Makers of stainless water heaters have to join two dished ends to each tank shell. By hand this takes two separate seams, and their quality depends on the welder. They need an automatic two-head TIG machine with cold wire that holds the loose ends and shell together and welds both round seams in one turn. One operator loads tanks all day and changes tank size a few times a week. The hall has spatter and grinding dust. The machine is sometimes moved to another bay.

A stop or a loss of air must not drop or release a tank. Weld current must not damage bearings.

We are a small builder of special machines. Twenty a year can't pay for casting patterns or press tools, and two fitters assemble each machine.

| Target or limit | Value |
|---|---|
| Tank diameter | 340 to 360 mm |
| Distance between seams | 700 to 1,100 mm |
| Dished end, seam to crown | up to 90 mm |
| Tank mass | up to 45 kg |
| Tank axis above floor | 650 to 850 mm |
| Turning speed | 0.4 to 1.8 rpm |
| Turning torque | 72 N m |
| End clamping force | 2.9 kN |
| Weld current | 300 A per torch, 60 % duty |
| Works supply | 230 V single phase, 600 W at most without the welding sources; air at 6 bar |
| Length, height without welding sources | 3.7 m, 2.1 m |
| Mass without welding sources | 900 kg |
| Finger gap behind the clamp when open (ISO 13854) | 25 mm |
| Volume | 20 a year |
| Selling price with welding sources | EUR 60,000 |

The designer's answer:

**What turns, and what stands still**

1. *The tank turns and the torches stand.* Orbiting torches would wind two water-cooled leads and two wire conduits round the tank on every seam. A horizontal lathe layout avoids that: a driven headstock, a free-running tailstock, and the tank between them at 733 mm above the floor.

2. *Each torch rides on its own stock.* On a separate bridge, the tailstock's torch would need resetting for each tank length. Here each one stays 42 mm outside its chuck's rim. Hand slides trim it ±30 mm along the tank, ±50 mm across and ±30 mm in height.

**Holding a range of tanks**

3. *Ring chucks with a cone.* Each seat has a 314 mm bore and a 45° cone opening to 330 mm, to centre dished ends from 340 to 360 mm without jaws. At 2.9 kN and a friction of 0.15, one cone carries 0.15 × 2,900 / sin 45° × 0.161 m = 99 N m, against 72 needed. A driving dog is also welded into the head chuck.

4. *A short air stroke for clamping and a hand screw for length.* One cylinder for both would need 400 mm for tank length plus 130 mm for two ends sunk 65 mm into the chucks, and would travel much of that on every short tank. Instead a 100 mm cylinder with 220 mm of stroke pushes the tailstock. A Tr28 × 5 screw moves its carriage 600 mm at changeover. With 170 mm of stroke used, the torches stand 610 to 1,210 mm apart. A 100 mm bore gives 4,712 N at 6 bar. An 80 mm bore would give 3,016 N, of which the shoes' friction would leave only 2.4 kN on the tank.

5. *Two cradles lift the loose parts into line.* At full lift, their 90 mm rollers hold a 350 mm tank on the axis. Slots of ±25 mm set the rollers for the other diameters. If one cradle took the whole tank, it would lift 441 N plus its own 115 N; a 50 mm cylinder gives 1,178 N. Air only raises the beams, so no air drives them down onto fingers. They still sink by their own weight, and a stroke of 100 mm would let them down to 8 mm above their saddles. So the cylinders have 75 mm of stroke and a 38 mm spacer on each rod, which leaves 33 mm, and 25 mm over the screw heads.

**Keeping the clamping force in line**

6. *The bed* has two 76.2 × 152.4 × 4.76 mm tubes under flat steel ways. The tank axis lies 0.43 m above the tubes' middle, so clamping bends the bed with 3.9 kN × 0.43 m = 1.7 kN m. Over 1.5 m, ML²/8EI is about 0.19 mm, with I = 12.1 × 10⁶ mm⁴. Profile rails of this length would cost more and need covers against spatter.

7. *The tailstock* is pushed 145 mm below the tank axis. With the clamp set to 5 bar, or 3.9 kN, that tips it with 569 N m. Four bronze shoes, their pairs 145 mm apart, hook under two way bars and take about 2.0 kN each. Keepers hook the carriage under the bed's ways in the same manner.

8. *Bearings sit in turned cartridges.* Boring two walls of a welded box in line is harder than turning both seats in one piece. Two 30212 taper rollers back to back take thrust both ways on a 60 mm spindle.

**Slow turning with the spindle's end left free**

9. *Drive.* A 0.09 kW motor gives 0.64 N m. Through a 400:1 double worm reducer at 0.42 efficiency that is 108 N m, of the reducer's 135. A 17 to 34 tooth chain doubles it to about 200 N m after losses. The inverter stops at 125 % current, which is the reducer's limit. A reducer straight on the spindle would block the place where the weld current leaves. The chain also halves the speed, so 0.4 rpm is 320 rpm at the motor instead of 160. The worms hold the load, so there is no brake.

10. *Weld return.* Both torches return 600 A through the head chuck, the spindle and a copper disc to four brushes rated 150 A each. The brushes' bus plate is insulated from the frame. A 3 mm phenolic liner and bolt sleeves insulate the idler's chuck, so the idler's bearings offer no path.

**The welding heads**

11. *Slides.* Three dovetail slides with Tr12 × 2 screws set each torch by hand. Motors on six slides would serve only changeovers. A 25 mm air cylinder lifts the torch 100 mm on a size 15 rail, pulling 247 N. The torch tilts ±30° about a steel arm, stopped by a pin.

12. *Wire.* Feeder and spool stand on each stock, so the conduit stays short and moves with the torch.

**Controls, cables and air**

13. Two cabinets hang back to back on a column behind the headstock, clear of the loading side. One holds the mains gear and the inverter, the other the 24 V supply and the controls. Control leads and hoses to the moving tailstock run in a bow on the floor behind the bed; its torch lead runs overhead, with a loop behind the headstock. The floor run would trip whoever changes a spool, so a safe floor is missed. A cable chain on the bed must carry it; its trough, its bend radius and its arm on the tailstock, which travels 820 mm in all, have to be worked out. An inductive switch marks each turn, and a timer adds the overlap; an encoder isn't needed for one full turn.

14. The stop button cuts all eight drives and dumps the air lines. Pilot check valves then hold the clamp, cradles and torches where they are. Those of the clamp and cradles sit in the cylinders' ports; back at the valves, they would let a tank drop when a hose tears. A thin pilot line opens each. The clamp's have bleed buttons, and the rear one, about 1 m from the chuck's rim, frees a caught hand. The clamp moves only while its lever is held. That leaves one hand free to be crushed at a chuck, so safe clamping is missed, and a two-hand control must take the lever's place. Where its buttons stand for each tank length, and how far the tailstock runs on once they are let go, have to be worked out. No hand then steadies the loose ends, so whether they stay in place until clamped is to be tested.

**How the pieces are made at 20 a year**

- Stocks, carriage, bed plates and chucks: S235, laser-cut and welded. Ways, seats, flange faces and bores are cut after welding; 1 to 1.5 mm comes off the seats and faces.
- Bed sides, column and carts: sawn tube.
- Cartridges and hubs: turned S235. Spindles: C45, ground.
- Slide bases and tables: milled from continuous-cast iron bar, which needs no pattern. Shoes, gibs and bushes: phosphor bronze.
- Torch holders and lift parts: aluminium, because the hand slides carry them.
- Cabinets: folded DC01 sheet. Mounting plates: galvanised sheet.
- Bought: motor, reducer, chain, bearings, cylinders, valves, lead screws, feeders, torches, welding sources, coolers and castors.

**Assembly and service**

1. Weld the bed, mill its ways, and fit feet and castors.
2. Lay on the carriage, hook on its keepers, and fit the screw and handwheel.
3. Build and hook on the cradles.
4. Bolt down the headstock; fit cartridge, chuck, reducer and chain. The chain is closed and oiled through a hatch, and tensioned by a jack screw.
5. Set the tailstock on its shoes and fit its cartridge and chuck. Shims bring the idler level with the spindle. Then ream the headstock's dowel holes.
6. Fit the clamp cylinder, slides, torches and feeders.
7. Erect the column, hang the cabinets on keyholes, connect, and run a dry cycle.

**Check against the brief**

- Diameter: 340 to 360 mm suits the rollers, the torches' height trim and the chucks' bores; how each end's knuckle seats on the cone is to be tested, but first the cone must be widened: with a 36 mm knuckle, a 360 mm end touches at 339 mm, past its 330 mm. The buyer must name the knuckle.
- Seam distance: met, 610 to 1,210 mm.
- Dished end: met; two ends use 130 mm of the 220 mm stroke.
- Tank mass: met; one cradle alone can lift 45 kg.
- Axis height: met, 733 mm.
- Speed: met at the top, 2 rpm at 60 Hz. Motor cooling in long runs at 0.4 rpm is to be tested.
- Torque: met at the drive, about 200 N m. Grip on the cones is to be tested.
- Clamping force: not shown; 3.9 kN at the piston with the regulator at 5 bar. At a friction of 0.1 the shoes take 0.1 × 4 × 2.0 kN = 0.8 kN, which leaves 3.1 kN against 2.9, too close on a guessed friction. Seal friction comes off that too, so the force on the tank is to be tested and the regulator set by it. At 6 bar, 4.7 kN less the same fifth is 3.8 kN, so there is some in hand.
- Weld current: met at the brushes, 4 × 150 A. Heating of the bolted joints between chuck and disc, and stray current through the headstock's bearings and the chain drive, are to be tested.
- Bearings: missed; the cold wire also touches the weld pool, and nothing drawn insulates its guide or feeder from the frame and the headstock's bearings. Insulating mounts must be added, and leakage through the feeders must be measured.
- Supply: met while welding; 9.7 A × 24 V = 233 W, about 260 W with the 24 V supply's losses, plus the inverter's 200 W. With both feeders at their 6 A limit the sum reaches about 590 W, still within the 600.
- Size: met, 1.9 m high and 3.35 m long with the carriage fully back, where the clamp cylinder stands out past the handwheel.
- Mass: met, 770 kg estimated.
- Finger gap: met, 27 mm between bracket and tailstock.
- Stop and air loss: met in the layout, also if a hose of the clamp or a cradle tears (point 14); holding by the check valves is to be tested.
- Price: not costed; it must be, against EUR 60,000. Welded plate, hand trims, one spindle motor and bought units serve it.
- Loading: missed; one operator can't lift 45 kg all day (ISO 11228-1 starts from 25 kg), so a hoist must be added, and the torch lead that runs over the tank must be moved out of its way.
- Moving: four 600 kg castors carry it, but their wheels can swivel to 270 mm apart, so tipping has to be worked out.
- Spatter and dust: missed; the ways, the lead screw and the torch lifts' rails run bare. The ways need wipers, the others covers.

**Trade-offs I accept**

- Tanks outside the cone's range need other chucks.
- A 400 mm length change takes 80 turns of the handwheel.
- For short tanks, the near cradle must be moved before the carriage.

The model that follows still lacks the two-hand control, the cable chain and the other changes named above, and I won't release it until all are drawn in.

design.py (build123d, millimetres) builds the pieces and their assembly, and ends with product, the parts list, where each made piece names the folder of its shop programs. Its other words: bodies: what moves as one, the first standing still; joins: how the copies of a body hold; joints: a tree, each at 0 in the pose drawn; stops: copies that meet at the end of a range; couples: gears, screws, belts and cables; cables: drawn only; order: each copy with the way it comes from, and how far; show: about six seconds of the product at work; beside: lies by the product; carries: the load of its use; yearly: how many are made in a year; spec: the ratings, loads, sizes and flows of such a product; drives: what moves each axis; tools: tool points with their payload. Part 1 of 5:

FILE: design.py
"""Two-head circumferential TIG welding machine.

Sizes are in the machine's own frame: x along the bed toward the headstock, y away from the operator."""

import math
from collections import defaultdict
from functools import cache

from build123d import *


# Stock plate and sheet
T1_5, T2, T3, T5, T6, T10, T13, T16, T19, T25 = 1.52, 1.9, 3.04, 4.76, 6.35, 9.53, 12.7, 15.88, 19.05, 25.4
PITCH = {3: 0.5, 4: 0.7, 5: 0.8, 6: 1, 8: 1.25, 10: 1.5, 12: 1.75, 16: 2, 20: 2.5}  # ISO metric coarse
CLEAR = {3: 3.4, 4: 4.5, 5: 5.5, 6: 6.6, 8: 9, 10: 11, 12: 13.5}  # ISO 273 medium
FLATS = {5: 8, 6: 10, 8: 13, 10: 16, 12: 18, 20: 30, 22: 27}
LEAD_IN = 0.5
SKIM, SPOT, SHIM = 1.5, 1, T1_5  # what comes off a weldment's seats and flange faces after welding, and the middle size of a shim pack
TIE_D = 9  # holes for the studs that tie a weldment to its fixture

# Bed
BED_L, WAY_L, WAY_Z = 2110, 2330, 400
WAY_W, WAY_OUT = 100, 265
WAY_BAR, WAY_H, WAY_LIP = 107.95, 17, 22  # top, edges and the lip's underside are milled on the welded bed
SIDE_W, SIDE_H, SIDE_Y = 76.2, 152.4, 200
SIDE_TOP, LIP_Z = WAY_Z - WAY_H, WAY_Z - T13
SIDE_LOW = SIDE_TOP - SIDE_H
BED_INSIDE = 2 * SIDE_Y - SIDE_W
END_W, VENT_D = 490, 12
TUBE_R = 7  # corner of the bed's and the column's tubes
LEG_W, LEG_LOW = 101.6, 95
LEG_X = (LEG_W / 2, BED_L - LEG_W / 2)
FOOT_D, FOOT_H, FOOT_ROD = 110, 24, 130
GUSSET_L, GUSSET_Y = 210, 222
PAD_L, PAD_W, PAD_Y, PAD_X = 180, 125, 190, (250, 1860)  # each wheel swings round clear of its leg
CROSS_H, FAR_CROSS_X, HOSE_WAY, HOSE_Y, HOSE_Z = 140, 1790, 50, 100, 292

# Length setting
SCREW_Z, SCREW_D, SCREW_LEAD = 352, 28, 5  # Tr28 x 5
SET_BACK, SET_ON = 270, 330
NUT_BLOCK_L, NUT_BLOCK_W, NUT_BLOCK_H, NUT_D, NUT_L = 60, 100, 79, 45, 50
NUT_BLOCK_X = T13 + SET_BACK
NUT_BLOCK_TOP, NUT_BLOCK_HOLES, NUT_BLOCK_FLOAT = WAY_Z - SKIM - SHIM, [(45, -36), (45, 36)], 13  # shimmed and shifted onto the screw's line
NEAR_CROSS_X = NUT_BLOCK_X + NUT_BLOCK_L + SET_ON
JOURNAL_D, WHEEL_SEAT_D, SCREW_WAY = 20, 16, 32
BOSS_D, BOSS_L, BOSS_FLANGE, BOSS_PILOT, BOSS_PILOT_L, BOSS_PCD = 56, 60, 86, 50, 8, 70
WHEEL_D, WHEEL_HUB_L = 200, 38

# Carriage and keepers
CARRIAGE_X0, CARRIAGE_X1, CARRIAGE_W = 255, 800, 570
CARRIAGE_Z, CARRIAGE_TOP, SEAT_Y = WAY_Z - SKIM, WAY_Z - SKIM + T16, 162  # seats for the ways run outward of this
CARRIAGE_WINDOW = (420, 700, 190)
DECK_Z = WAY_Z + T13
KEEPER_L, KEEPER_W, KEEPER_H, KEEPER_LIP, KEEPER_PLAY = 80, 40, 33, 20, 0.2
KEEPER_X, KEEPER_SCREW_Y, KEEPER_PITCH, LEVER_Y = (365, 738), 275, 50, 256
BAR_X, BAR_L, BAR_OUT, BAR_W, BAR_H, BAR_LIP, BAR_REBATE = 320, 480, 205, 76, 25, 13, 20
BAR_SCREW_X, BAR_SCREW_Y = (30, 170, 310, 450), 50
BAR_SEAT_X, BAR_SEAT_Y = BAR_X - 10, (BAR_OUT - BAR_W - 2, BAR_OUT - BAR_REBATE + 2)
SHOE_L, SHOE_W, SHOE_H, SHOE_TOP, SHOE_SLOT, SHOE_PLAY = 100, 38, 27, 6, 18, 0.08
SHOE_X, SHOE_PITCH, SHOE_SCREW_Y = (385, 530), 70, 215
SHOE_SEAT_Y = BAR_OUT - SHOE_SLOT - 2
BRACKET_W, BRACKET_TOP_W, BRACKET_TOP, BRACKET_TOE = 524, 180, 640, 20

# Clamp cylinder, ISO 15552, 100 bore; its own cushions end the travel. A dished end goes 50 to 75 into each chuck, which leaves 70 or more to load
CLAMP_Z, CLAMP_TRAVEL = 588, 220
CLAMP_L, CLAMP_CAP, CLAMP_CAP_L, CLAMP_BORE, CLAMP_ROD, CLAMP_SQUARE = 138 + CLAMP_TRAVEL, 110, 43, 100, 25, 89
CLAMP_NOSE, CLAMP_NOSE_L, CLAMP_END, CLAMP_THREAD = 55, 38, 51, 40  # the standard's B, L2, WH and A
FLANGE_W, FLANGE_H, FLANGE_BOLTS = 176, 116, (146, 64)
BUTTON_D, BUTTON_H, BUTTON_NECK, BUTTON_L, BUTTON_FLATS, BUTTON_GRIP = 44, 14, 32, 45, 27, 10  # so long that 25 stay between tailstock and bracket for fingers (ISO 13854)
COUPLING_D, COUPLING_H, COUPLING_PCD = 84, 24, 64

# Stocks
AXIS_Z, STOCK_TOP, STOCK_L, STOCK_W = 733, 1063, 217, 320
TAIL_X, HEAD_X = 335, 2180
CLAMP_X = TAIL_X - BUTTON_L - CLAMP_END
BRACKET_X = CLAMP_X + T25
TAIL_BASE_L, TAIL_BASE_W = 265, 450
TAIL_BASE_Z = DECK_Z + BAR_H + SHOE_TOP
TAIL_FLOOR, HEAD_FLOOR, WALL_TOP = TAIL_BASE_Z + T19, WAY_Z - SKIM + T25, STOCK_TOP - T13
HEAD_BASE_X0, HEAD_BASE_X1, HEAD_BASE_W = 2125, 2335, 510
HEAD_BOLTS = [(x, y) for x in (2155, 2305) for y in (-200, 200)]
HEAD_DOWELS, DOWEL_D, DOWEL_L = [(2230, -200), (2230, 200)], 8, 36  # reamed with the ways once the spindles are in line
BASE_TIES, WALL_TIES = [(x, y) for x in (25, STOCK_L - 25) for y in (-130, 130)], [(y, z) for y in (-100, 100) for z in (-80, 80)]
FRONT_PLATE_W, FRONT_PLATE_H = 300, 200
REAR_PLATE_W, REAR_PLATE_H, REAR_HOLE = 300, 174, 100
DOME_FLANGE, DOME_D, DOME_NOSE, DOME_L, DOME_PCD = 162, 124, 104, 68, 143
DOME_BOSS, DOME_BOSS_L = 26, 12
WINDOW, PINION_HOLE = 200, 112
HATCH_X, HATCH_Z, HATCH_W, HATCH_H, HATCH_LAP = 118, 585, 130, 250, 18  # to fit, tension and oil the chain

# Spindle, from its nose backward
END_D, END_L, COLLAR_D, BEARING_AT, BEARING_SPAN, SPINDLE_L = 50, 38, 70, 62, 148, 294
STUB_D = END_D - 0.05  # f7, ground
SLEEVE_L, LOCKNUT_D, LOCKNUT_H, THREAD_PITCH = 20, 80, 11, 2
KEY_W, KEY_H, KEY_L, KEY_DEPTH, KEYWAY_TO = 14, 9, 28, 5.5, 28.8  # DIN 6885
CARTRIDGE_AT, CARTRIDGE_L, CARTRIDGE_D, CARTRIDGE_LAND = 60, 152, 140, 100
CARTRIDGE_FLANGE, CARTRIDGE_FLANGE_H, CARTRIDGE_PCD = 188, 15, 165
TAIL_NOSE, HEAD_NOSE = 626, 2008  # where the noses lie on the bed
CAP_H, CAP_PCD, CAP_SPIGOT = 14, 125, 3
HUB_FLANGE, HUB_FLANGE_H, HUB_SPIGOT, SPIGOT_PLAY, HUB_L, HUB_PCD = 190, 18, 100, 0.04, 40, 160
END_WASHER_D, END_WASHER_H = 64, 8
LINER, LINER_SPIGOT, LINER_PLAY = 3, 90, 0.14  # the insulation between the idler's hub and its chuck
SLEEVE_HOLE, SLEEVE_FLANGE = 16, 24

# Ring chucks
RING_D, RING_L, RING_BACK = 385, 150, 35
SEAT_ID, SEAT_CONE, SEAT_DEPTH = 314, 8, 8  # a 45 degree cone takes the knuckle; the seam of a 330 to 365 tank lies 25 or more outside the rim
TIE_PCD = 346  # the same four studs pass through seat and disc
RIM = HUB_FLANGE_H - SPOT - RING_BACK + RING_L - END_L  # ahead of the spindle's nose
RING_INSIDE = RING_D - 2 * T10 - 0.4
DOG_FROM, DOG_TO, DOG_H = 108, 158, 62

# Drive
CHAIN_PITCH, CHAIN_LINKS, CHAIN_ROLLER, CHAIN_PLATE, CHAIN_INSIDE, CHAIN_WIDE = 15.875, 56, 10.16, 14.7, 9.65, 16.6  # 10B-1
PINION_TEETH, WHEEL_TEETH, TOOTH_W, CHAIN_CENTRES = 17, 34, 9.1, 238.2
PINION_Z = AXIS_Z - CHAIN_CENTRES
DRIVE_HUB_D, DRIVE_HUB_L, DRIVE_PILOT, DRIVE_RECESS, DRIVE_PCD = 114, 72, 80, 66, 97
RETURN_D, FLAG_R, BRUSH_R, BRUSH_D, HOLDER_THREAD, HOLDER_PITCH = 132, 57, 26, 25, 30, 1.5
INSULATOR, INSULATOR_R, INSULATOR_SCREWS, SWITCH_PITCH = 240, 6, 220, 1
BUS_W, BUS_TOP, BUS_SCREWS, BUS_STUDS = 92, 105, [(0, -52), (0, 56)], [(-24, 84), (24, 84)]
MOUNT_W, MOUNT_LOW, MOUNT_TOP, MOUNT_SLOTS = 200, 64, 62, [(y, z) for y in (-84, 84) for z in (-46, -10)]
REDUCER_PCD, REDUCER_SPIGOT, OUTPUT_D, OUTPUT_L, REDUCER_TOP = 85, 70, 25, 71, 84  # the face of a size 050 worm reducer
PINION_L, PINION_KEY = 40, 36
LUG_L, LUG_W, LUG_GAP, JACK_SCREW = 44, 40, 10, 30
SECOND_CENTRES, FIRST_CENTRES, SECOND_RATIO, FIRST_RATIO = 50, 30, 40, 10
WORM_X, FIRST_Y, MOTOR_SEAT = 46, -107, 120

# Cradles
CRADLE_X, SADDLE_L, SADDLE_END = (1140, 1600), 200, 145
STRIP_W, STRIP_PLAY, STRIP_SCREWS, FAR_EASE = 19.05, 0.1, (-80, 80), 1  # the operator's way alone guides a saddle, so that it can't rack
STRIP_Y = WAY_W - WAY_OUT + STRIP_PLAY + STRIP_W / 2
CRADLE_KEEPERS, CRADLE_LIFT = 59, 75  # lifts a 350 tank onto the spindles' axis; the slots set the rollers for 330 to 365
BEAM_L, BEAM_W, BEAM_GAP, BEAM_SINK = 450, 90, 33.3, 10.5  # the gap leaves 25 for fingers over the saddle's screw heads
BEAM_X = (BEAM_W - SADDLE_L) / 2  # over the saddle's waist
BEAM_Z = DECK_Z + BEAM_GAP
GUIDE_Y, GUIDE_D, GUIDE_L = 80, 20, 160
GUIDE_BUSH_D, GUIDE_BUSH_L, GUIDE_COLLAR, GUIDE_COLLAR_H = 25, 48, 31, 4
ROLLER_Y, ROLLER_Z, ROLLER_D, ROLLER_W = 150, 497, 90, 28
ROLLER_FOOT_L, ROLLER_FOOT_W, ROLLER_SLOT, ROLLER_SCREWS = 92, 88, 50, (-28, 2)
CHEEK_D, SPACER_L = 76, 12

# Welding heads; u runs along the bed from the torch, and is negative toward its stock
SEAM_OUT = 42  # from the chuck's rim, which the nozzle clears over the whole seam trim
TORCH_X = {"near": TAIL_NOSE + RIM + SEAM_OUT, "far": HEAD_NOSE - RIM - SEAM_OUT}
HEAD_PLATE_U, HEAD_PLATE_Y = (-405, -198), (-68, 270)
HEAD_PLATE_BOLTS = [(-386, -48), (-334, -48), (-386, 45), (-386, 135)]
RISER_W, RISER_H, RISER_L, RISER_R = 76.2, 63.5, 170, 12
POST, POST_U, POST_Y, POST_TOP, POST_SCREWS = 63.5, -238, 230, 1383, (-14, 14)
CROSS_U, CROSS_Y, SEAM_U, SEAM_Y, SEAM_Z = -320, 60, -122, 66, 1270
LONG_TRIM, SHORT_TRIM, TRIM_LEAD, TRIM_D, TRIM_JOURNAL = 50, 30, 2, 12, 8  # Tr12 x 2
SLIDE_W, SLIDE_SHOULDER, DOVETAIL_H, DOVETAIL_W, DOVETAIL_PLAY = 70, 22, 10, 50, 0.015  # 60 degrees, as set by the gib
GIB_W, GIB_EASE, GIB_SCREWS, GIB_POCKET, GIB_SEAT = 5.5, 0.2, (-28, 28), 6.35, 25.8
CHANNEL_W, CHANNEL_FLOOR, TRIM_Z = 22, 8, 19
TABLE_L, TABLE_W, TABLE_TOP, TABLE_HOLES, TABLE_ROWS, SPIGOT_D = 80, 80, 52, (-28, 0, 28), (-22, 22), 14
END_PLATE_H, END_SCREWS = 38, [(-24, 11), (24, 11)]
TRIM_WHEEL_D, TRIM_WHEEL_AT = 100, 11
LOCK_Z, LOCK_L = 27, 20
KNEE_NOTCH, KNEE_LOW = (-258, -206), 1160
LIFT_Y = SEAM_Y + 2 * TABLE_TOP
ARM_Z, RAIL_Z, RAIL_SCREWS = 1135, 1100, (-90, -30, 90)
LIFT_U, LIFT_SHOULDER = -48, 1191
ANGLE_LEG, ANGLE_L, ANGLE_SCREWS = 63.5, 40, (28, 50)
BLOCK_U, BLOCK_T, BLOCK_H = (-64, 24), 31, 44
ARM_D, ARM_STUB, ARM_END, ARM_GROOVE_Y, ARM_GROOVE_D = 25, 20, 31, 48, 21
HOLDER_W, HOLDER_H, HOLDER_BACK, HOLDER_STEP, HOLDER_FRONT, HOLDER_NOSE_H = 44, 60, 70, -45, -125, 28
JAW_L, JAW_GAP, JAW_SCREWS = 52, 1, (38, 36)  # the split clamp on the torch's barrel
TILT, TILT_PIN, TILT_PIN_L, TILT_PIN_REACH, TILT_PIN_Y = 30, 8, 28, 18, 64
TORCH_D, TORCH_TIP, TORCH_TOP = 24, 1025, 1400
WIRE_ROD_D, WIRE_ROD_BAR, WIRE_ROD_Y, WIRE_ROD_L, WIRE_GUIDE_D, WIRE_GUIDE_Z = 16, 15.875, -106, 150, 8, 1046

# Wire feeders; x runs from the motor's end
FEEDER_X = {"near": 474, "far": 2014}
FEEDER_Y, FEEDER_Z = 110, 1512
SPOOL_X, SPOOL_Y, SPOOL_Z = 40, 455, 1548  # the feeder's inlet lies between the spool's flanges
FEEDER_DECK = POST_TOP + T10
FEEDER_FEET = [(x, y) for x in (20, 122) for y in (-66, 66)]
SPOOL_D, SPOOL_W, SPOOL_BORE = 300, 100, 51
STAND_X, STAND_W, STAND_NECK, STAND_STEP = -45, 120, 76, 92
SPOOL_PIN_R, SPOOL_PIN_D, SPOOL_BACK, SPOOL_THREAD, SPOOL_NUT_H, BRAKE_AT = 44.5, 10, 10, 50, 22, 80  # hub for a spool S 300 of ISO 544

# Column and cabinets
PEDESTAL, PEDESTAL_X, PEDESTAL_Y, PEDESTAL_BOLTS = 127, 2298, (-240, 200), (-70, -130, 130)
PEDESTAL_BOLT_X, PEDESTAL_TOP = 2321, STOCK_TOP + PEDESTAL
COLUMN, COLUMN_Y, COLUMN_L = 50.8, -35, 655
BRACE_W, BRACE_LEAN, BRACE_FOOT = 38.1, 7.5, 60
BOX_X, BOX_Z, BOX_W, BOX_H, BOX_D, BOX_LIP, DOOR_D, BEND_R = 2645, 1196, 600, 700, 220, 20, 20, 2
BOX_BOLTS, KEYHOLE_D, KEYHOLE_L = [(x, z) for x in (-268, 268) for z in (60, 600)], 16, 14
PANEL_STUDS = [(x, z) for x in (-230, 230) for z in (60, 640)]
GLANDS, GLAND_Y, GLAND_D = (-150, -80, -10, 60), -110, 32
PANEL_W, PANEL_Z, PANEL_GAP, DIN_Z, DIN_L, DIN_SCREW = 556, (35, 665), 15, (250, 500), 480, 232
BOARD_AT, BOARD, BOARD_HOLES, STANDOFF = (150, 375), (100, 70), (90, 60), 10
BOARD_PLUGS = {"J1": (-43, 14), "J2": (-43, -12), "J3": (43, 14), "J4": (43, -14)}
EARTH_AT = {"control": (152, 120), "power": (2, 120)}
FLOOR_STUD, DOOR_STUD, FRAME_EARTH, STUD_FLANGE_H = (190, -120), (215, 190), (125, 270), 1
CONTROL_HOLE = 22.3
CONTROL_X, CONTROL_Z = (-160, -80, 40, 160, 240), (600, 502, 406)
LAMP_AT, LATCH_AT, HINGE_Z = (40, 315), (-252, 462), (110, 590)

# Air set, on the operator's side of the headstock; x runs from its front wall
MANIFOLD_SCREWS, AIR_SET_SCREWS = [(28, 1025), (190, 1025)], [(52, 700), (112, 700)]
VALVE_SCREWS = [(-215, 440), (-185, 440)]
JUNCTION_AT, JUNCTION_PITCH = (445, -113), 104

# Carts
CARTS, CART_L, CART_W, CART_TUBE, CART_LOW, CART_TOP = [(3570, -265), (3612, -710)], 520, 390, 31.75, 76, 866
CART_R, CART_CASTOR_H = 3, CART_LOW - T13

# Taper roller bearing 30212, 60 x 110 x 23.75
TAPER_BORE = 60  # bore
TAPER_OD = 110  # outside diameter
TAPER_T = 23.75  # width in all, back to back
TAPER_B = 22  # width of the inner ring
TAPER_CW = 19  # width of the outer ring
TAPER_RI = 2  # inner ring: corner radius at the back, smallest
TAPER_RO = 1.5  # outer ring: corner radius at the back, smallest
TAPER_ROLLER = 11.8  # roller diameter, middle
TAPER_N = 19  # rollers
TAPER_ANGLE = 14.931  # outer raceway from the axis
TAPER_LEAN = 13.126  # roller axis from the shaft's axis
TAPER_APEX = -170.172  # height where the cones meet
TAPER_S = 187.151  # from there to the roller's middle

# Rotary shaft seal 70 x 90 x 10, type A, nbr
SEAL_D = 70  # shaft diameter
SEAL_OD = 90  # outer diameter, of the housing's bore
SEAL_W = 10  # width
SEAL_DUST = 0  # dust lips: 0 for type A, 1 for type AS

# IEC induction motor 56 B14, 0.09 kW, 1340 rpm, 230/400 V
MOTOR_P = 80  # flange diameter
MOTOR_LA = 10  # flange thickness
MOTOR_BOLTS = 65  # bolt circle M, four holes at 45 degrees
MOTOR_HOLE = 5  # thread of the holes in B14, clear hole in B5
MOTOR_N = 50  # spigot diameter j6
MOTOR_T = 2.5  # spigot height
MOTOR_NECK = 80  # diameter behind the flange
MOTOR_D = 9  # shaft diameter
MOTOR_E = 20  # shaft length from the flange's face
MOTOR_F = 3  # key width
MOTOR_GA = 10.2  # shaft's underside to the key's top
MOTOR_KEY = 14  # key length
MOTOR_TAP = 3  # centre thread in the shaft's end
MOTOR_AC = 110  # housing diameter over the fins
MOTOR_LB = 172  # length behind the flange's face
MOTOR_AD = 95  # axis to the top of the terminal box
MOTOR_BOX = 72  # terminal box width and length

# Heavy swivel castor, top plate 140 x 110, 160 x 50 polyurethane on cast iron, 600 kg
CASTOR_D = 160  # wheel diameter
CASTOR_W = 50  # tread width
CASTOR_H = 202  # total height, floor to plate top
CASTOR_PL = 140  # plate length
CASTOR_PW = 110  # plate width
CASTOR_PT = 6  # plate thickness
CASTOR_HX = 105  # bolt holes apart, along the plate's length
CASTOR_HY = 80  # bolt holes apart, along its width
CASTOR_HOLE = 11  # bolt hole
CASTOR_OFF = 55  # axle behind the swivel axis
CASTOR_HUB = 60  # hub length, between the fork's legs
CASTOR_AXLE = 12  # axle bolt
CASTOR_T = 6  # fork sheet thickness
CASTOR_RACE = 90  # diameter of the swivel bearing
CASTOR_RH = 14  # height of the swivel bearing

# Adjustable clamping lever M10 x 25, lever 78 mm, zinc
LEVER_L = 78  # lever length, from the axis to the tip
LEVER_D = 10  # thread diameter
LEVER_STUD = 25  # stud length below the seat
LEVER_HUB = 22  # hub diameter
LEVER_COLLAR = 16  # diameter of the insert's seat
LEVER_SEAT = 8  # height of the insert below the hub
LEVER_HH = 31  # height of the hub's top over the seat
LEVER_H = 47  # height of the lever's tip over the seat
LEVER_LIFT = 4  # lift that frees the teeth

# Compact air cylinder 50 x 75, inside thread M10
JACK_E = 65.5  # body, both ways
JACK_LEN = 120  # body length
JACK_TG = 46.5  # fixing holes apart, both ways
JACK_RT = 8  # thread in both ends of the fixing holes
JACK_THRU = 6.8  # fixing hole between the threads, for a long screw one size smaller
JACK_ROD = 16  # rod diameter
JACK_AF = 13  # across the rod's flats
JACK_WH = 8  # rod's shoulder before the body, rod in
JACK_KD = 10  # rod's thread
JACK_DEEP = 16  # depth of the rod's inside thread, 0 if outside
JACK_STUD = 0  # length of the rod's outside thread, 0 if inside
JACK_EE = 9.73  # air port's thread diameter: M5 or G1/8 (9.73)
JACK_PL = 8.2  # ports from the body's ends
JACK_SEAT = 12  # centring hole in the rear face, 2 deep
JACK_PUSH = 1178  # N at 6 bar

# Round air cylinder 25 x 100, magnetic piston, 295 N at 6 bar
LIFT_BORE = 25  # piston diameter
LIFT_STROKE = 100  # stroke
LIFT_TUBE = 26.5  # barrel diameter
LIFT_D = 30  # end caps' diameter
LIFT_CAP = 17  # end caps' length
LIFT_BE = 22  # nose thread
LIFT_BP = 1.5  # its pitch
LIFT_BF = 22  # its length
LIFT_ROD = 10  # rod diameter
LIFT_WF = 28  # shoulder to the rod's thread, drawn in
LIFT_KK = 10  # rod thread
LIFT_PITCH = 1.25  # its pitch
LIFT_AM = 22  # its length
LIFT_SW = 9  # rod's spanner flats
LIFT_PIVOT = 176  # shoulder to the rear pivot, with the stroke
LIFT_EW = 16  # rear eye's width
LIFT_CD = 8  # rear pivot's hole
LIFT_EYE = 12  # rear eye's radius
LIFT_PORT = 9.73  # port thread's outside diameter
LIFT_PULL = 247  # N at 6 bar

# Thrust ball bearing 51104, 20 x 35 x 10
THRUST_BORE = 20  # bore of the shaft washer
THRUST_OD = 35  # outside diameter of the housing washer
THRUST_H = 10  # height
THRUST_HB = 21  # bore of the housing washer, clear of the shaft
THRUST_R = 0.3  # smallest corner radius of the washers
THRUST_BALL = 5.556  # ball diameter
THRUST_N = 13  # balls

# Oval flange bearing unit UCFL203, self-aligning
UNIT_A = 113  # length of the flange
UNIT_W = 60  # width of the flange
UNIT_E = 90  # bolt spacing
UNIT_HOLE = 12  # bolt hole
UNIT_G = 12  # flange thickness
UNIT_HUB = 25.5  # height of the housing
UNIT_I = 15  # height of the bearing's middle
UNIT_BORE = 17  # shaft diameter
UNIT_SEAT = 47  # ball seat of the insert
UNIT_B = 31  # inner ring's length
UNIT_SHORT = 12.7  # inner ring from the middle to its short end
UNIT_BO = 17  # insert's outer ring width
UNIT_RIM = 28.2  # inner ring's outside

# Profile rail and carriage 15, standard, 210 long, 11.4 kN
RAIL_L = 210  # rail length; cut to order
RAIL_WR = 15  # rail width
RAIL_HR = 15  # rail height
RAIL_WAIST = 11  # rail width between the ball tracks
RAIL_PITCH = 60  # rail holes' pitch
RAIL_END = 6  # least distance from a rail hole to the rail's end
RAIL_HOLE = 4.5  # rail's screw hole
RAIL_HEAD = 7.5  # counterbore diameter
RAIL_SINK = 5.3  # counterbore depth
RAIL_H = 28  # height from the rail's underside to the carriage's top
RAIL_GAP = 4.3  # carriage's height above the rail's underside
RAIL_W = 34  # carriage width
RAIL_BODY = 34  # carriage width below the flange; W where it has none
RAIL_FLANGE = 7  # flange thickness
RAIL_LC = 61.4  # carriage length over its end caps
RAIL_LB = 39.4  # length of its steel block
RAIL_BX = 26  # carriage holes' pitch along the rail
RAIL_BY = 26  # carriage holes' pitch across
RAIL_TH = 4  # carriage holes' thread
RAIL_DEEP = 5  # carriage holes' thread depth

UP, DOWN, PX, MX, PY, MY = (0, 0, 1), (0, 0, -1), (1, 0, 0), (-1, 0, 0), (0, 1, 0), (0, -1, 0)
CUT = Mode.SUBTRACT
FACING = Rot(0, 0, 90)


def at(x=0, y=0, z=0, axis=UP, along=None):
    """A place whose z points along the axis."""
    return Location(Plane((x, y, z), along or (PY if abs(axis[0]) > 0.9 else PX), axis))


def circle_of(diameter, count, start=0):
    return [(diameter / 2 * math.cos(a), diameter / 2 * math.sin(a)) for a in (math.radians(start + 360 * k / count) for k in range(count))]


def grid(wide, high):
    return [(x * wide / 2, y * high / 2) for x in (-1, 1) for y in (-1, 1)]


def panel(x0, x1, y0, y1, radius=0, mode=Mode.ADD):
    """A rectangle in the open sketch."""
    with Locations(((x0 + x1) / 2, (y0 + y1) / 2)):
        RectangleRounded(x1 - x0, y1 - y0, radius, mode=mode) if radius else Rectangle(x1 - x0, y1 - y0, mode=mode)


def outline(*corners, mode=Mode.ADD):
    """A polygon in the open sketch, whichever way round it is given."""
    area = sum(a[0] * b[1] - a[1] * b[0] for a, b in zip(corners, corners[1:] + corners[:1]))
    Polygon(*(corners if area > 0 else corners[::-1]), align=None, mode=mode)


def pierce(diameter, *centres):
    """Round holes in the open sketch."""
    with Locations(*centres):
        Circle(diameter / 2, mode=CUT)


def block(x0, x1, y0, y1, z0, z1, mode=Mode.ADD):
    with Locations(((x0 + x1) / 2, (y0 + y1) / 2, (z0 + z1) / 2)):
        Box(x1 - x0, y1 - y0, z1 - z0, mode=mode)


def peg(diameter, length, *places, mode=Mode.ADD):
    """A cylinder that stands on each place."""
    with Locations(*places):
        Cylinder(diameter / 2, length, align=(Align.CENTER, Align.CENTER, Align.MIN), mode=mode)


def bore(diameter, depth, *places):
    """A flat-bottomed or through hole from each place, along its axis."""
    peg(diameter, depth, *places, mode=CUT)


def tapped(size, depth, *places):
    """A blind thread, with the tap drill three pitches deeper."""
    bore(size, depth, *places)
    bore(round(size - PITCH[size] + 0.01, 1), depth + 3 * PITCH[size], *places)


def countersunk(size, depth, *places):
    """A through hole for an ISO 10642 screw."""
    bore(CLEAR[size], depth, *places)
    with Locations(*places):
        Cone(1.12 * size, size / 2, 0.62 * size, align=(Align.CENTER, Align.CENTER, Align.MIN), mode=CUT)


def turned(*profile):
    """Revolves (diameter, z) corners about z; a third number is the corner's chamfer."""
    corners = []
    for before, here, after in zip(profile[-1:] + profile[:-1], profile, profile[1:] + profile[:1]):
        point = Vector(here[0] / 2, here[1])
        for other in (before, after) if len(here) > 2 else (None,):
            moved = point + (Vector(other[0] / 2, other[1]) - point).normalized() * here[2] if other else point
            corners.append((moved.X, moved.Y))
    with BuildSketch(Plane.XZ) as half:
        outline(*corners)
    revolve(half.sketch, Axis.Z)


def box_tube(wide, high, wall, length, radius=TUBE_R):
    """Rectangular hollow section along z."""
    with BuildSketch() as section:
        RectangleRounded(wide, high, radius)
        RectangleRounded(wide - 2 * wall, high - 2 * wall, radius - wall, mode=CUT)
    extrude(section.sketch, length)


def hexagon(flats, height, z=0, mode=Mode.ADD):
    with BuildSketch(Plane.XY.offset(z)) as section:
        RegularPolygon(flats / 2, 6, major_radius=False)
    extrude(section.sketch, height, mode=mode)


# Bed


def make_bed_side():
    with BuildPart() as side:
        box_tube(SIDE_W, SIDE_H, T5, BED_L - 2 * T13)
    return side.part


def bed_way(side):
    """The lip is on that side; the foot under it is welded on the tube."""
    with BuildPart() as way:
        with BuildSketch(Plane.YZ):
            panel(-WAY_W / 2, WAY_W / 2, WAY_H - T13, WAY_H)
            panel(*sorted((-side * WAY_BAR / 2, side * (WAY_W / 2 - WAY_LIP))), 0, WAY_H - T13)
        extrude(amount=WAY_L - T13)
        for diameter, centres in ((12, HEAD_BOLTS), (DOWEL_D, HEAD_DOWELS)):
            bore(diameter, WAY_H, *[at(x - T13, y - side * (WAY_OUT - WAY_W / 2)) for x, y in centres if y * side > 0])
    return way.part


def make_way():
    return bed_way(-1)


def make_back_way():
    return bed_way(1)


def make_tail_end_plate():
    with BuildPart() as plate:
        with BuildSketch():
            panel(-END_W / 2, END_W / 2, SIDE_LOW - SCREW_Z, CARRIAGE_Z - 1.5 - SCREW_Z, 2)
            pierce(BOSS_PILOT + 0.2, (0, 0))
            pierce(6, *circle_of(BOSS_PCD, 4, 45))
        extrude(amount=T13)
    return plate.part


def make_head_end_plate():
    with BuildPart() as plate:
        with BuildSketch():
            panel(-END_W / 2, END_W / 2, 0, SIDE_H, 2)
            pierce(VENT_D + 2, (-SIDE_Y, SIDE_H / 2), (SIDE_Y, SIDE_H / 2))  # vents the sides for welding
            pierce(HOSE_WAY, (HOSE_Y, HOSE_Z - SIDE_LOW))
        extrude(amount=T13)
    return plate.part


def make_cross_plate():
    with BuildPart() as plate:
        with BuildSketch():
            top = SIDE_TOP - 2 - SCREW_Z
            panel(-BED_INSIDE / 2, BED_INSIDE / 2, top - CROSS_H, top)
            pierce(SCREW_WAY, (0, 0))
            pierce(10, (-UNIT_E / 2, 0), (UNIT_E / 2, 0))
            pierce(HOSE_WAY, (HOSE_Y, HOSE_Z - SCREW_Z))
        extrude(amount=T13)
    return plate.part


def make_leg():
    """A channel, open to the side, where a spanner reaches the foot's lock nut."""
    with BuildPart() as leg:
        with BuildSketch():
            panel(-LEG_W / 2, LEG_W / 2, 0, SIDE_W)
            panel(T6 - LEG_W / 2, LEG_W / 2 - T6, T6, SIDE_W, mode=CUT)
        extrude(amount=SIDE_LOW - LEG_LOW)
    return leg.part


def make_leg_plate():
    with BuildPart() as plate:
        with BuildSketch():
            RectangleRounded(LEG_W, SIDE_W, 2)
            pierce(20, (0, 0))
        extrude(amount=T19)
    return plate.part


def make_gusset():
    with BuildPart() as plate:
        with BuildSketch():
            outline((0, 0), (GUSSET_L, 0), (GUSSET_L, -20), (12, LEG_LOW + 5 - SIDE_TOP), (0, LEG_LOW + 5 - SIDE_TOP))
        extrude(amount=T10)
    return plate.part


def make_castor_pad():
    with BuildPart() as plate:
        with BuildSketch():
            RectangleRounded(PAD_L, PAD_W, 4)
            pierce(10, *grid(CASTOR_HX, CASTOR_HY))
        extrude(amount=T25)
    return plate.part


def make_foot_pad():
    with BuildPart() as pad:
        turned((20, 0), (FOOT_D, 0, 1), (FOOT_D, 9), (44, 16), (44, FOOT_H, 1), (20, FOOT_H))
    return pad.part


def make_screw_housing():
    seat = THRUST_OD + 0.2
    with BuildPart() as housing:
        turned((seat, -BOSS_PILOT_L), (BOSS_PILOT, -BOSS_PILOT_L, 1), (BOSS_PILOT, 0), (BOSS_FLANGE, 0, LEAD_IN), (BOSS_FLANGE, 10, 1), (BOSS_D, 10),
               (BOSS_D, BOSS_L, 2), (seat, BOSS_L, LEAD_IN), (seat, BOSS_L - 8), (JOURNAL_D, BOSS_L - 8), (JOURNAL_D, THRUST_H - BOSS_PILOT_L), (seat, THRUST_H - BOSS_PILOT_L))
        bore(CLEAR[6], 10, *[at(x, y) for x, y in circle_of(BOSS_PCD, 4, 45)])
    return housing.part


# Carriage


def keeper_screws(*centres, ease=0):
    return [(x + dx, y) for x in centres for dx in (-KEEPER_PITCH / 2, KEEPER_PITCH / 2) for y in (-KEEPER_SCREW_Y, KEEPER_SCREW_Y + ease)]


def bar_screws():
    return [(BAR_X + x, side * (BAR_OUT - BAR_SCREW_Y)) for x in BAR_SCREW_X for side in (-1, 1)]


def seats(x0, x1, inner, outer, depth):
    """Two lanes that are milled in a plate's underside after welding."""
    for side in (-1, 1):
        block(x0, x1, *sorted((side * inner, side * outer)), 0, depth, CUT)


def make_carriage_plate():
    with BuildPart() as plate:
        with BuildSketch():
            panel(CARRIAGE_X0, CARRIAGE_X1, -CARRIAGE_W / 2, CARRIAGE_W / 2, 4)
            panel(*CARRIAGE_WINDOW[:2], -CARRIAGE_WINDOW[2] / 2, CARRIAGE_WINDOW[2] / 2, 20, CUT)
            pierce(CLEAR[8], *keeper_screws(*KEEPER_X))
            pierce(NUT_BLOCK_FLOAT, *[(NUT_BLOCK_X + x, y) for x, y in NUT_BLOCK_HOLES])
            pierce(8, *bar_screws())
        extrude(amount=T16)
        seats(CARRIAGE_X0, CARRIAGE_X1, SEAT_Y, CARRIAGE_W / 2, SKIM)
        with BuildSketch(Plane.XY.offset(DECK_Z - CARRIAGE_Z)):
            for side in (-1, 1):
                panel(BAR_SEAT_X, CARRIAGE_X1 + 20, *sorted(side * y for y in BAR_SEAT_Y), T10)
        extrude(amount=T16, mode=CUT)
    return plate.part


def make_cylinder_bracket():
    low, top = CARRIAGE_TOP - CLAMP_Z, BRACKET_TOP - CLAMP_Z
    with BuildPart() as plate:
        with BuildSketch():
            half = [(BRACKET_W / 2, low), (BRACKET_W / 2, low + BRACKET_TOE), (BRACKET_TOP_W / 2, 10), (BRACKET_TOP_W / 2, top)]
            outline(*half, *[(-y, z) for y, z in half[::-1]])
            pierce(CLAMP_NOSE + 3, (0, 0))
            pierce(10, *grid(*FLANGE_BOLTS))
            pierce(CLEAR[6], *[(y, z - CLAMP_Z) for y, z in VALVE_SCREWS])
        extrude(amount=T19)
    return plate.part


def make_cylinder_flange():
    with BuildPart() as plate:
        with BuildSketch():
            RectangleRounded(FLANGE_W, FLANGE_H, 6)
            pierce(CLAMP_NOSE + 0.5, (0, 0))
            pierce(CLEAR[10], *grid(*FLANGE_BOLTS))
        extrude(amount=T25)
        countersunk(10, T25, *[at(x, y, T25, DOWN) for x, y in grid(CLAMP_SQUARE, CLAMP_SQUARE)])
    return plate.part


def make_nut_block():
    top = NUT_BLOCK_TOP - SCREW_Z
    with BuildPart() as body:
        block(-NUT_BLOCK_W / 2, NUT_BLOCK_W / 2, top - NUT_BLOCK_H, top, 0, NUT_BLOCK_L)
        bore(NUT_D, NUT_L, at())
        bore(SCREW_D + 6, NUT_BLOCK_L, at())
        tapped(10, 18, *[at(y, top, x, MY) for x, y in NUT_BLOCK_HOLES])
        bore(8, NUT_BLOCK_H - top, at(0, top - NUT_BLOCK_H, NUT_L / 2, PY))
    return body.part


def make_nut_shim():
    with BuildPart() as shim:
        with BuildSketch():
            panel(0, NUT_BLOCK_L, -NUT_BLOCK_W / 2, NUT_BLOCK_W / 2, 2)
            pierce(NUT_BLOCK_FLOAT, *NUT_BLOCK_HOLES)
        extrude(amount=SHIM)
    return shim.part


def make_keeper():
    web = KEEPER_W - KEEPER_LIP
    with BuildPart() as keeper:
        block(-KEEPER_L / 2, KEEPER_L / 2, -KEEPER_LIP, web, -KEEPER_H, 0)
        block(-KEEPER_L / 2, KEEPER_L / 2, -KEEPER_LIP, KEEPER_PLAY, -T13 - KEEPER_PLAY, 0, CUT)
        bore(8, KEEPER_H, *[at(x, KEEPER_SCREW_Y - WAY_OUT, 0, DOWN) for x in (-KEEPER_PITCH / 2, KEEPER_PITCH / 2)])
        bore(10, KEEPER_H, at(0, LEVER_Y - WAY_OUT, 0, DOWN))
    return keeper.part


def make_way_bar():
    with BuildPart() as bar:
        block(0, BAR_L, -BAR_W, 0, 0, BAR_H)
        block(0, BAR_L, -BAR_REBATE, 0, 0, BAR_H - BAR_LIP, CUT)
        with Locations(*[(x, -BAR_SCREW_Y, BAR_H) for x in BAR_SCREW_X]):
            CounterBoreHole(CLEAR[8] / 2, 7.5, 10)
    return bar.part


def make_way_shoe():
    with BuildPart() as shoe:
        block(-SHOE_L / 2, SHOE_L / 2, -SHOE_SLOT, SHOE_W - SHOE_SLOT, SHOE_TOP - SHOE_H, SHOE_TOP)
        block(-SHOE_L / 2, SHOE_L / 2, -SHOE_SLOT, SHOE_PLAY, -BAR_LIP - SHOE_PLAY, 0, CUT)
        bore(8, SHOE_H, *[at(x, SHOE_SCREW_Y - BAR_OUT, SHOE_TOP, DOWN) for x in (-SHOE_PITCH / 2, SHOE_PITCH / 2)])
    return shoe.part


def make_shoe_shim():
    with BuildPart() as shim:
        with BuildSketch():
            panel(-SHOE_L / 2, SHOE_L / 2, -SHOE_SLOT, SHOE_W - SHOE_SLOT, 2)
            pierce(CLEAR[8], *[(x, SHOE_SCREW_Y - BAR_OUT) for x in (-SHOE_PITCH / 2, SHOE_PITCH / 2)])
        extrude(amount=SHIM)
    return shim.part


def make_rod_button():
    with BuildPart() as button:
        turned((20, 0), (BUTTON_D, 0, 1), (BUTTON_D, BUTTON_H, LEAD_IN), (BUTTON_NECK, BUTTON_H), (BUTTON_NECK, BUTTON_L, 1), (20, BUTTON_L))
        with Locations(*[(0, side * (BUTTON_FLATS + BUTTON_GRIP) / 2, BUTTON_L) for side in (-1, 1)]):
            Box(BUTTON_D, BUTTON_GRIP, 2 * BUTTON_GRIP, mode=CUT)  # a spanner tightens it on the rod's shoulder
    return button.part


def make_coupling_cap():
    with BuildPart() as cap:
        turned((BUTTON_D + 2, 0, LEAD_IN), (COUPLING_D, 0, LEAD_IN), (COUPLING_D, COUPLING_H, 1), (BUTTON_NECK + 2, COUPLING_H), (BUTTON_NECK + 2, BUTTON_H + 0.2), (BUTTON_D + 2, BUTTON_H + 0.2))
        countersunk(6, COUPLING_H, *[at(x, y, COUPLING_H, DOWN) for x, y in circle_of(COUPLING_PCD, 4, 45)])
    return cap.part


# Stocks


def shoe_screws():
    return [(x + dx, y) for x in SHOE_X for dx in (-SHOE_PITCH / 2, SHOE_PITCH / 2) for y in (-SHOE_SCREW_Y, SHOE_SCREW_Y)]


def head_plate_bolts(head):
    return [(TORCH_X[head] + (u if head == "near" else -u), y) for u, y in HEAD_PLATE_BOLTS]


def wall_outline(floor):
    panel(-STOCK_W / 2, STOCK_W / 2, floor - AXIS_Z, WALL_TOP - AXIS_Z)


def make_tail_base():
    with BuildPart() as plate:
        with BuildSketch():
            panel(-8, TAIL_BASE_L, -TAIL_BASE_W / 2, TAIL_BASE_W / 2, 4)
            panel(40, STOCK_L - 40, -110, 110, 20, CUT)
            pierce(CLEAR[8], *[(x - TAIL_X, y) for x, y in shoe_screws()])
            pierce(TIE_D, *BASE_TIES)
        extrude(amount=T19)
        seats(-8, TAIL_BASE_L, SHOE_SEAT_Y, TAIL_BASE_W / 2, SHIM)
    return plate.part


def make_head_base():
    x0, x1 = HEAD_BASE_X0 - HEAD_X, HEAD_BASE_X1 - HEAD_X
    with BuildPart() as plate:
        with BuildSketch():
            panel(x0, x1, -HEAD_BASE_W / 2, HEAD_BASE_W / 2, 6)
            panel(x0, STOCK_L + 10, -STOCK_W / 2 - 10, STOCK_W / 2 + 10, 6)
            pierce(CLEAR[12], *[(x - HEAD_X, y) for x, y in HEAD_BOLTS])
            pierce(DOWEL_D, *[(x - HEAD_X, y) for x, y in HEAD_DOWELS])
            pierce(TIE_D, *BASE_TIES)
        extrude(amount=T25)
        seats(x0, STOCK_L + 10, SEAT_Y, HEAD_BASE_W / 2, SKIM)
    return plate.part


def cartridge_seat(thickness):
    """Bore and flange face, cut from the base's seats in the welded stock."""
    bore(CARTRIDGE_D, thickness, at())
    bore(CARTRIDGE_FLANGE + 2, SPOT, at(0, 0, thickness, DOWN))
    bore(10, thickness, *[at(x, y) for x, y in circle_of(CARTRIDGE_PCD, 6)])
    bore(TIE_D, thickness, *[at(x, y) for x, y in WALL_TIES])


def make_tail_front_wall():
    with BuildPart() as wall:
        with BuildSketch():
            wall_outline(TAIL_FLOOR)
        extrude(amount=T13)
        cartridge_seat(T13)
    return wall.part


def make_head_front_wall():
    with BuildPart() as wall:
        with BuildSketch():
            wall_outline(HEAD_FLOOR)
            pierce(CARTRIDGE_D + 6, (0, 0))
            pierce(TIE_D, *WALL_TIES)
        extrude(amount=T13)
    return wall.part


def make_front_plate():
    with BuildPart() as plate:
        with BuildSketch():
            RectangleRounded(FRONT_PLATE_W, FRONT_PLATE_H, 3)
        extrude(amount=T16)
        cartridge_seat(T16)
    return plate.part


def make_tail_rear_wall():
    with BuildPart() as wall:
        with BuildSketch():
            wall_outline(TAIL_FLOOR)
            pierce(REAR_HOLE, (0, 0))
            pierce(6, *[(y, z + CLAMP_Z - AXIS_Z) for y, z in circle_of(COUPLING_PCD, 4, 45)])
        extrude(amount=T13)
    return wall.part


def make_head_rear_wall():
    with BuildPart() as wall:
        with BuildSketch():
            wall_outline(HEAD_FLOOR)
            RectangleRounded(WINDOW, WINDOW, 25, mode=CUT)
            pierce(PINION_HOLE, (0, -CHAIN_CENTRES))
            pierce(6, *grid(INSULATOR_SCREWS, INSULATOR_SCREWS), FRAME_EARTH)
            pierce(8, *[(y, z - CHAIN_CENTRES) for y, z in MOUNT_SLOTS])
        extrude(amount=T13)
    return wall.part


def side_wall(floor, *threads):
    with BuildPart() as wall:
        with BuildSketch():
            panel(T13, STOCK_L - T13, 0, WALL_TOP - floor)
            if threads:
                pierce(6, *[(x, z - floor) for x, z in threads])
        extrude(amount=T6)
    return wall.part


def make_tail_side_wall():
    return side_wall(TAIL_FLOOR)


def hatch_screws():
    return grid(HATCH_W - 10, HATCH_H + HATCH_LAP)


def make_head_side_wall():
    with BuildPart() as wall:
        add(side_wall(HEAD_FLOOR, *[(HATCH_X + x, HATCH_Z + z) for x, z in hatch_screws()]))
        with BuildSketch(Pos(HATCH_X, HATCH_Z - HEAD_FLOOR) * Plane.XY):
            RectangleRounded(HATCH_W, HATCH_H, 20)
        extrude(amount=T6, mode=CUT)
    return wall.part


def make_chain_cover():
    with BuildPart() as cover:
        with BuildSketch():
            RectangleRounded(HATCH_W + HATCH_LAP, HATCH_H + 2 * HATCH_LAP, 6)
            pierce(CLEAR[6], *hatch_screws())
        extrude(amount=T3)
    return cover.part


def make_air_set_wall():
    return side_wall(HEAD_FLOOR, *MANIFOLD_SCREWS, *AIR_SET_SCREWS)


def make_tail_top():
    with BuildPart() as plate:
        with BuildSketch():
            panel(0, STOCK_L, -STOCK_W / 2, STOCK_W / 2, 2)
            pierce(10, *[(x - TAIL_X, y) for x, y in head_plate_bolts("near")])
            pierce(5, *[(JUNCTION_AT[0] - TAIL_X + side * JUNCTION_PITCH / 2, JUNCTION_AT[1]) for side in (-1, 1)])
        extrude(amount=T13)
    return plate.part


def make_head_top():
    with BuildPart() as plate:
        with BuildSketch():
            panel(0, STOCK_L, -STOCK_W / 2, STOCK_W / 2, 2)
            pierce(10, *[(x - HEAD_X, y) for x, y in head_plate_bolts("far")])
            pierce(12, *[(PEDESTAL_BOLT_X - HEAD_X, y) for y in PEDESTAL_BOLTS])
        extrude(amount=T13)
    return plate.part


def make_rear_plate():
    with BuildPart() as plate:
        with BuildSketch():
            RectangleRounded(REAR_PLATE_W, REAR_PLATE_H, 3)
            pierce(REAR_HOLE, (0, 0))
            pierce(8, *circle_of(DOME_PCD, 6))
        extrude(amount=T16)
    return plate.part


def make_spindle_dome():
    with BuildPart() as dome:
        turned((REAR_HOLE - 12, -3, LEAD_IN), (REAR_HOLE - 0.4, -3, LEAD_IN), (REAR_HOLE - 0.4, 0), (DOME_FLANGE, 0, LEAD_IN), (DOME_FLANGE, 12, 1.5), (DOME_D, 12), (DOME_D, DOME_L - 12, 3),
               (DOME_NOSE, DOME_L - 12), (DOME_NOSE, DOME_L, 3), (DOME_BOSS, DOME_L), (DOME_BOSS, DOME_L + DOME_BOSS_L, 2), (0, DOME_L + DOME_BOSS_L), (0, DOME_L - 20), (REAR_HOLE - 12, DOME_L - 20))
        bore(CLEAR[8], 12, *[at(x, y) for x, y in circle_of(DOME_PCD, 6)])
    return dome.part


# Spindles and chucks

REAR_BEARING_AT = BEARING_AT + BEARING_SPAN
THREAD_FROM, STUB_AT = REAR_BEARING_AT + SLEEVE_L - 3, SPINDLE_L - END_L
KEY_AT = (END_L / 2, SPINDLE_L - END_L / 2)


SEAT_D, REAR_SEAT_D, SEAT_END = TAPER_BORE + 0.02, TAPER_BORE + 0.01, BEARING_AT + 24  # m5 under the front bearing; the nuts push the rear one along a k5 to set the preload


def make_spindle():
    seat, stub = SEAT_D, STUB_D
    with BuildPart() as spindle:
        turned((0, 0), (stub, 0, 1), (stub, END_L), (COLLAR_D, END_L, 1.5), (COLLAR_D, BEARING_AT, LEAD_IN), (seat, BEARING_AT), (seat, SEAT_END),
               (REAR_SEAT_D, SEAT_END + 2), (REAR_SEAT_D, REAR_BEARING_AT), (TAPER_BORE, REAR_BEARING_AT + 2), (TAPER_BORE, STUB_AT, 1.5), (stub, STUB_AT), (stub, SPINDLE_L, 1), (0, SPINDLE_L))
        tapped(12, 24, at(), at(0, 0, SPINDLE_L, DOWN))
        with BuildSketch(Plane.YZ.offset(END_D / 2 - KEY_DEPTH)):
            with Locations(*[(0, z) for z in KEY_AT]):
                SlotOverall(KEY_L, KEY_W, rotation=90)
        extrude(amount=KEY_H, mode=CUT)
    return spindle.part


def cartridge(flange):
    """The bearing housing, whose flange bears on the wall so far behind its front end."""
    depth, body, seat = BEARING_AT - CARTRIDGE_AT + TAPER_T, CARTRIDGE_D - 0.06, TAPER_OD - 0.03  # N7
    front = [(CARTRIDGE_D, 0, 1), (CARTRIDGE_D, flange - CARTRIDGE_FLANGE_H)] if flange > CARTRIDGE_FLANGE_H else []
    with BuildPart() as housing:
        turned((seat, 0, 1), *front, (CARTRIDGE_FLANGE, flange - CARTRIDGE_FLANGE_H, 1), (CARTRIDGE_FLANGE, flange, 1), (body, flange), (body, CARTRIDGE_L, 1),
               (seat, CARTRIDGE_L, 1), (seat, CARTRIDGE_L - depth), (CARTRIDGE_LAND, CARTRIDGE_L - depth), (CARTRIDGE_LAND, depth), (seat, depth))
        bore(CLEAR[10], CARTRIDGE_FLANGE_H, *[at(x, y, flange, DOWN) for x, y in circle_of(CARTRIDGE_PCD, 6)])
        tapped(6, 13, *[at(x, y, z, way) for x, y in circle_of(CAP_PCD, 4, 45) for z, way in ((0, UP), (CARTRIDGE_L, DOWN))])
    return housing.part


TAIL_FLANGE, HEAD_FLANGE = TAIL_NOSE - TAIL_X - STOCK_L + SPOT - CARTRIDGE_AT, HEAD_X - T16 + SPOT - HEAD_NOSE - CARTRIDGE_AT


def make_tail_cartridge():
    return cartridge(TAIL_FLANGE)


def make_head_cartridge():
    return cartridge(HEAD_FLANGE)


def make_seal_cap():
    rim = CARTRIDGE_D - 1
    with BuildPart() as cap:
        turned((SEAL_OD, -CAP_SPIGOT, 1), (TAPER_OD - 0.1, -CAP_SPIGOT, LEAD_IN), (TAPER_OD - 0.1, 0), (rim, 0, LEAD_IN), (rim, CAP_H, 1), (COLLAR_D + 2, CAP_H), (COLLAR_D + 2, CAP_H - 3), (SEAL_OD, CAP_H - 3))
        bore(CLEAR[6], CAP_H, *[at(x, y) for x, y in circle_of(CAP_PCD, 4, 45)])
    return cap.part


def make_seal_sleeve():
    with BuildPart() as sleeve:
        turned((TAPER_BORE + 0.1, 0, LEAD_IN), (COLLAR_D, 0, LEAD_IN), (COLLAR_D, SLEEVE_L, 1), (TAPER_BORE + 0.1, SLEEVE_L))
    return sleeve.part


def keyway(length):
    block(0, KEYWAY_TO, -KEY_W / 2, KEY_W / 2, 0, length, CUT)


def flanged_hub(flange, spigot):
    with BuildPart() as hub:
        turned((END_D, 0, 1), (HUB_FLANGE, 0, 1), (HUB_FLANGE, flange, 1), (spigot, flange), (spigot, HUB_L, 1), (END_D, HUB_L))
        keyway(HUB_L)
        bore(12, flange, *[at(x, y) for x, y in circle_of(HUB_PCD, 6)])
    return hub.part

def make_chuck_hub():
    return flanged_hub(HUB_FLANGE_H, HUB_SPIGOT - SPIGOT_PLAY)


def make_idler_hub():
    return flanged_hub(HUB_FLANGE_H - LINER, LINER_SPIGOT - LINER_PLAY)


CHUCK_GRIP = T13 - SPOT + T6


def make_chuck_liner():
    collar = HUB_SPIGOT - SPIGOT_PLAY
    with BuildPart() as liner:
        turned((LINER_SPIGOT, -LINER), (HUB_FLANGE, -LINER), (HUB_FLANGE, 0), (collar, 0), (collar, CHUCK_GRIP, 1), (LINER_SPIGOT, CHUCK_GRIP))
        bore(CLEAR[12], LINER, *[at(x, y, -LINER) for x, y in circle_of(HUB_PCD, 6)])
    return liner.part


def make_end_washer():
    with BuildPart() as washer:
        turned((CLEAR[12], 0), (END_WASHER_D, 0), (END_WASHER_D, END_WASHER_H, 1.5), (CLEAR[12], END_WASHER_H))
    return washer.part


def make_chuck_shell():
    with BuildPart() as shell:
        with BuildSketch():
            Circle(RING_D / 2)
            Circle(RING_D / 2 - T10, mode=CUT)
        extrude(amount=RING_L)
    return shell.part


def make_chuck_disc():
    with BuildPart() as disc:
        with BuildSketch():
            Circle(RING_INSIDE / 2)
            pierce(HUB_SPIGOT, (0, 0))
            pierce(SLEEVE_HOLE, *circle_of(HUB_PCD, 6))
            pierce(TIE_D, *circle_of(TIE_PCD, 4, 45))
        extrude(amount=T13)
        bore(HUB_FLANGE + 2, SPOT, at())  # faced with the bore, after welding
    return disc.part


def make_chuck_seat():
    with BuildPart() as seat:
        turned((SEAT_ID, 0), (RING_INSIDE, 0), (RING_INSIDE, T13), (SEAT_ID, T13, SEAT_CONE))  # cut after welding, and left bare for the weld current
        bore(TIE_D, T13, *[at(x, y) for x, y in circle_of(TIE_PCD, 4, 45)])
    return seat.part


def make_clamp_ring():
    with BuildPart() as ring:
        with BuildSketch():
            Circle(HUB_FLANGE / 2)
            pierce(HUB_SPIGOT + 1, (0, 0))
            pierce(SLEEVE_HOLE, *circle_of(HUB_PCD, 6))
        extrude(amount=T6)
    return ring.part


def make_driving_dog():
    with BuildPart() as dog:
        with BuildSketch():
            outline((DOG_FROM, 0), (DOG_TO, 0), (DOG_TO, DOG_H), (DOG_TO - 18, DOG_H), (DOG_FROM, DOG_H / 2))
        extrude(amount=T19)
    return dog.part


# Drive and weld return


def make_sprocket_hub():
    end = DRIVE_HUB_L + TOOTH_W - 1
    with BuildPart() as hub:
        turned((END_D, 0, 1), (DRIVE_HUB_D, 0, 1), (DRIVE_HUB_D, DRIVE_HUB_L, LEAD_IN), (DRIVE_PILOT - 0.06, DRIVE_HUB_L), (DRIVE_PILOT - 0.06, end, LEAD_IN), (DRIVE_RECESS, end, LEAD_IN), (DRIVE_RECESS, HUB_L), (END_D, HUB_L))
        keyway(HUB_L)
        tapped(8, 17, *[at(x, y, DRIVE_HUB_L, DOWN) for x, y in circle_of(DRIVE_PCD, 4, 45)])
    return hub.part


def make_return_disc():
    with BuildPart() as disc:
        turned((0, 0), (RETURN_D, 0), (RETURN_D, T13, 1), (0, T13))
        countersunk(8, T13, *[at(x, y, T13, DOWN) for x, y in circle_of(DRIVE_PCD, 4, 45)])
        bore(6, T13, at(FLAG_R))
    return disc.part


def make_brush_insulator():
    with BuildPart() as plate:
        with BuildSketch():
            RectangleRounded(INSULATOR, INSULATOR, INSULATOR_R)
            pierce(CLEAR[6], *grid(INSULATOR_SCREWS, INSULATOR_SCREWS))
            pierce(HOLDER_THREAD + 2, *circle_of(2 * BRUSH_R, 4, 45))
            pierce(6, *BUS_SCREWS)
            pierce(12, (FLAG_R, 0))
        extrude(amount=T13)
    return plate.part


def make_bus_plate():
    with BuildPart() as plate:
        with BuildSketch():
            panel(-BUS_W / 2, BUS_W / 2, BUS_SCREWS[0][1] - 12, BUS_TOP, 6)
            pierce(HOLDER_THREAD, *circle_of(2 * BRUSH_R, 4, 45))
            pierce(CLEAR[6], *BUS_SCREWS)
            pierce(8, *BUS_STUDS)
        extrude(amount=T10)
    return plate.part


def make_reducer_mount():
    with BuildPart() as plate:
        with BuildSketch():
            panel(-MOUNT_W / 2, MOUNT_W / 2, -MOUNT_LOW, MOUNT_TOP, 5)
            pierce(REDUCER_SPIGOT + 0.3, (0, 0))
            with Locations(*MOUNT_SLOTS):
                SlotCenterToCenter(8, 10, rotation=90, mode=CUT)  # tightens the chain
            pierce(CLEAR[8], *circle_of(REDUCER_PCD, 4, 45))
        extrude(amount=T10)
    return plate.part


def make_tension_lug():
    with BuildPart() as lug:
        with BuildSketch():
            panel(0, LUG_L, -LUG_W / 2, LUG_W / 2)
            pierce(8, (JACK_SCREW, 0))
        extrude(amount=T13)
    return lug.part


# Cradles


def make_saddle():
    with BuildPart() as plate:
        with BuildSketch():
            panel(BEAM_X - BEAM_W / 2, BEAM_X + BEAM_W / 2, SADDLE_END / 2 - CARRIAGE_W / 2, CARRIAGE_W / 2 - SADDLE_END / 2)
            with Locations((0, (CARRIAGE_W - SADDLE_END) / 2), (0, (SADDLE_END - CARRIAGE_W) / 2)):
                RectangleRounded(SADDLE_L, SADDLE_END, 4)
            pierce(CLEAR[8], *keeper_screws(-CRADLE_KEEPERS, CRADLE_KEEPERS, ease=FAR_EASE), *[(BEAM_X + x, y) for x, y in grid(JACK_TG, JACK_TG)])
            pierce(CLEAR[6], *[(x, STRIP_Y) for x in STRIP_SCREWS])
            pierce(32, (BEAM_X, 0))
            pierce(GUIDE_BUSH_D, (BEAM_X, -GUIDE_Y), (BEAM_X, GUIDE_Y))
        extrude(amount=T13)
    return plate.part


def make_guide_strip():
    with BuildPart() as strip:
        block(-SADDLE_L / 2, SADDLE_L / 2, -STRIP_W / 2, STRIP_W / 2, 0, T10)
        bore(6, T10, *[at(x) for x in STRIP_SCREWS])
    return strip.part


def make_guide_bush():
    body = GUIDE_BUSH_D + 0.06
    with BuildPart() as bush:
        turned((GUIDE_D, -GUIDE_BUSH_L), (body, -GUIDE_BUSH_L, 1), (body, 0), (GUIDE_COLLAR, 0), (GUIDE_COLLAR, GUIDE_COLLAR_H, LEAD_IN), (GUIDE_D, GUIDE_COLLAR_H, LEAD_IN))
    return bush.part


def make_guide_rod():
    with BuildPart() as rod:
        turned((0, 0), (GUIDE_D - 0.15, 0, LEAD_IN), (GUIDE_D - 0.15, GUIDE_L, 1), (0, GUIDE_L))  # the pressed bush closes by 0.05
        tapped(10, 20, at())
    return rod.part


def make_jack_spacer():
    high = BEAM_Z - WAY_Z - JACK_WH
    with BuildPart() as spacer:
        turned((CLEAR[10], 0), (24, 0), (24, high, LEAD_IN), (CLEAR[10], high))
    return spacer.part


def roller_screws():
    return [(x, side * ROLLER_Y) for x in ROLLER_SCREWS for side in (-1, 1)]
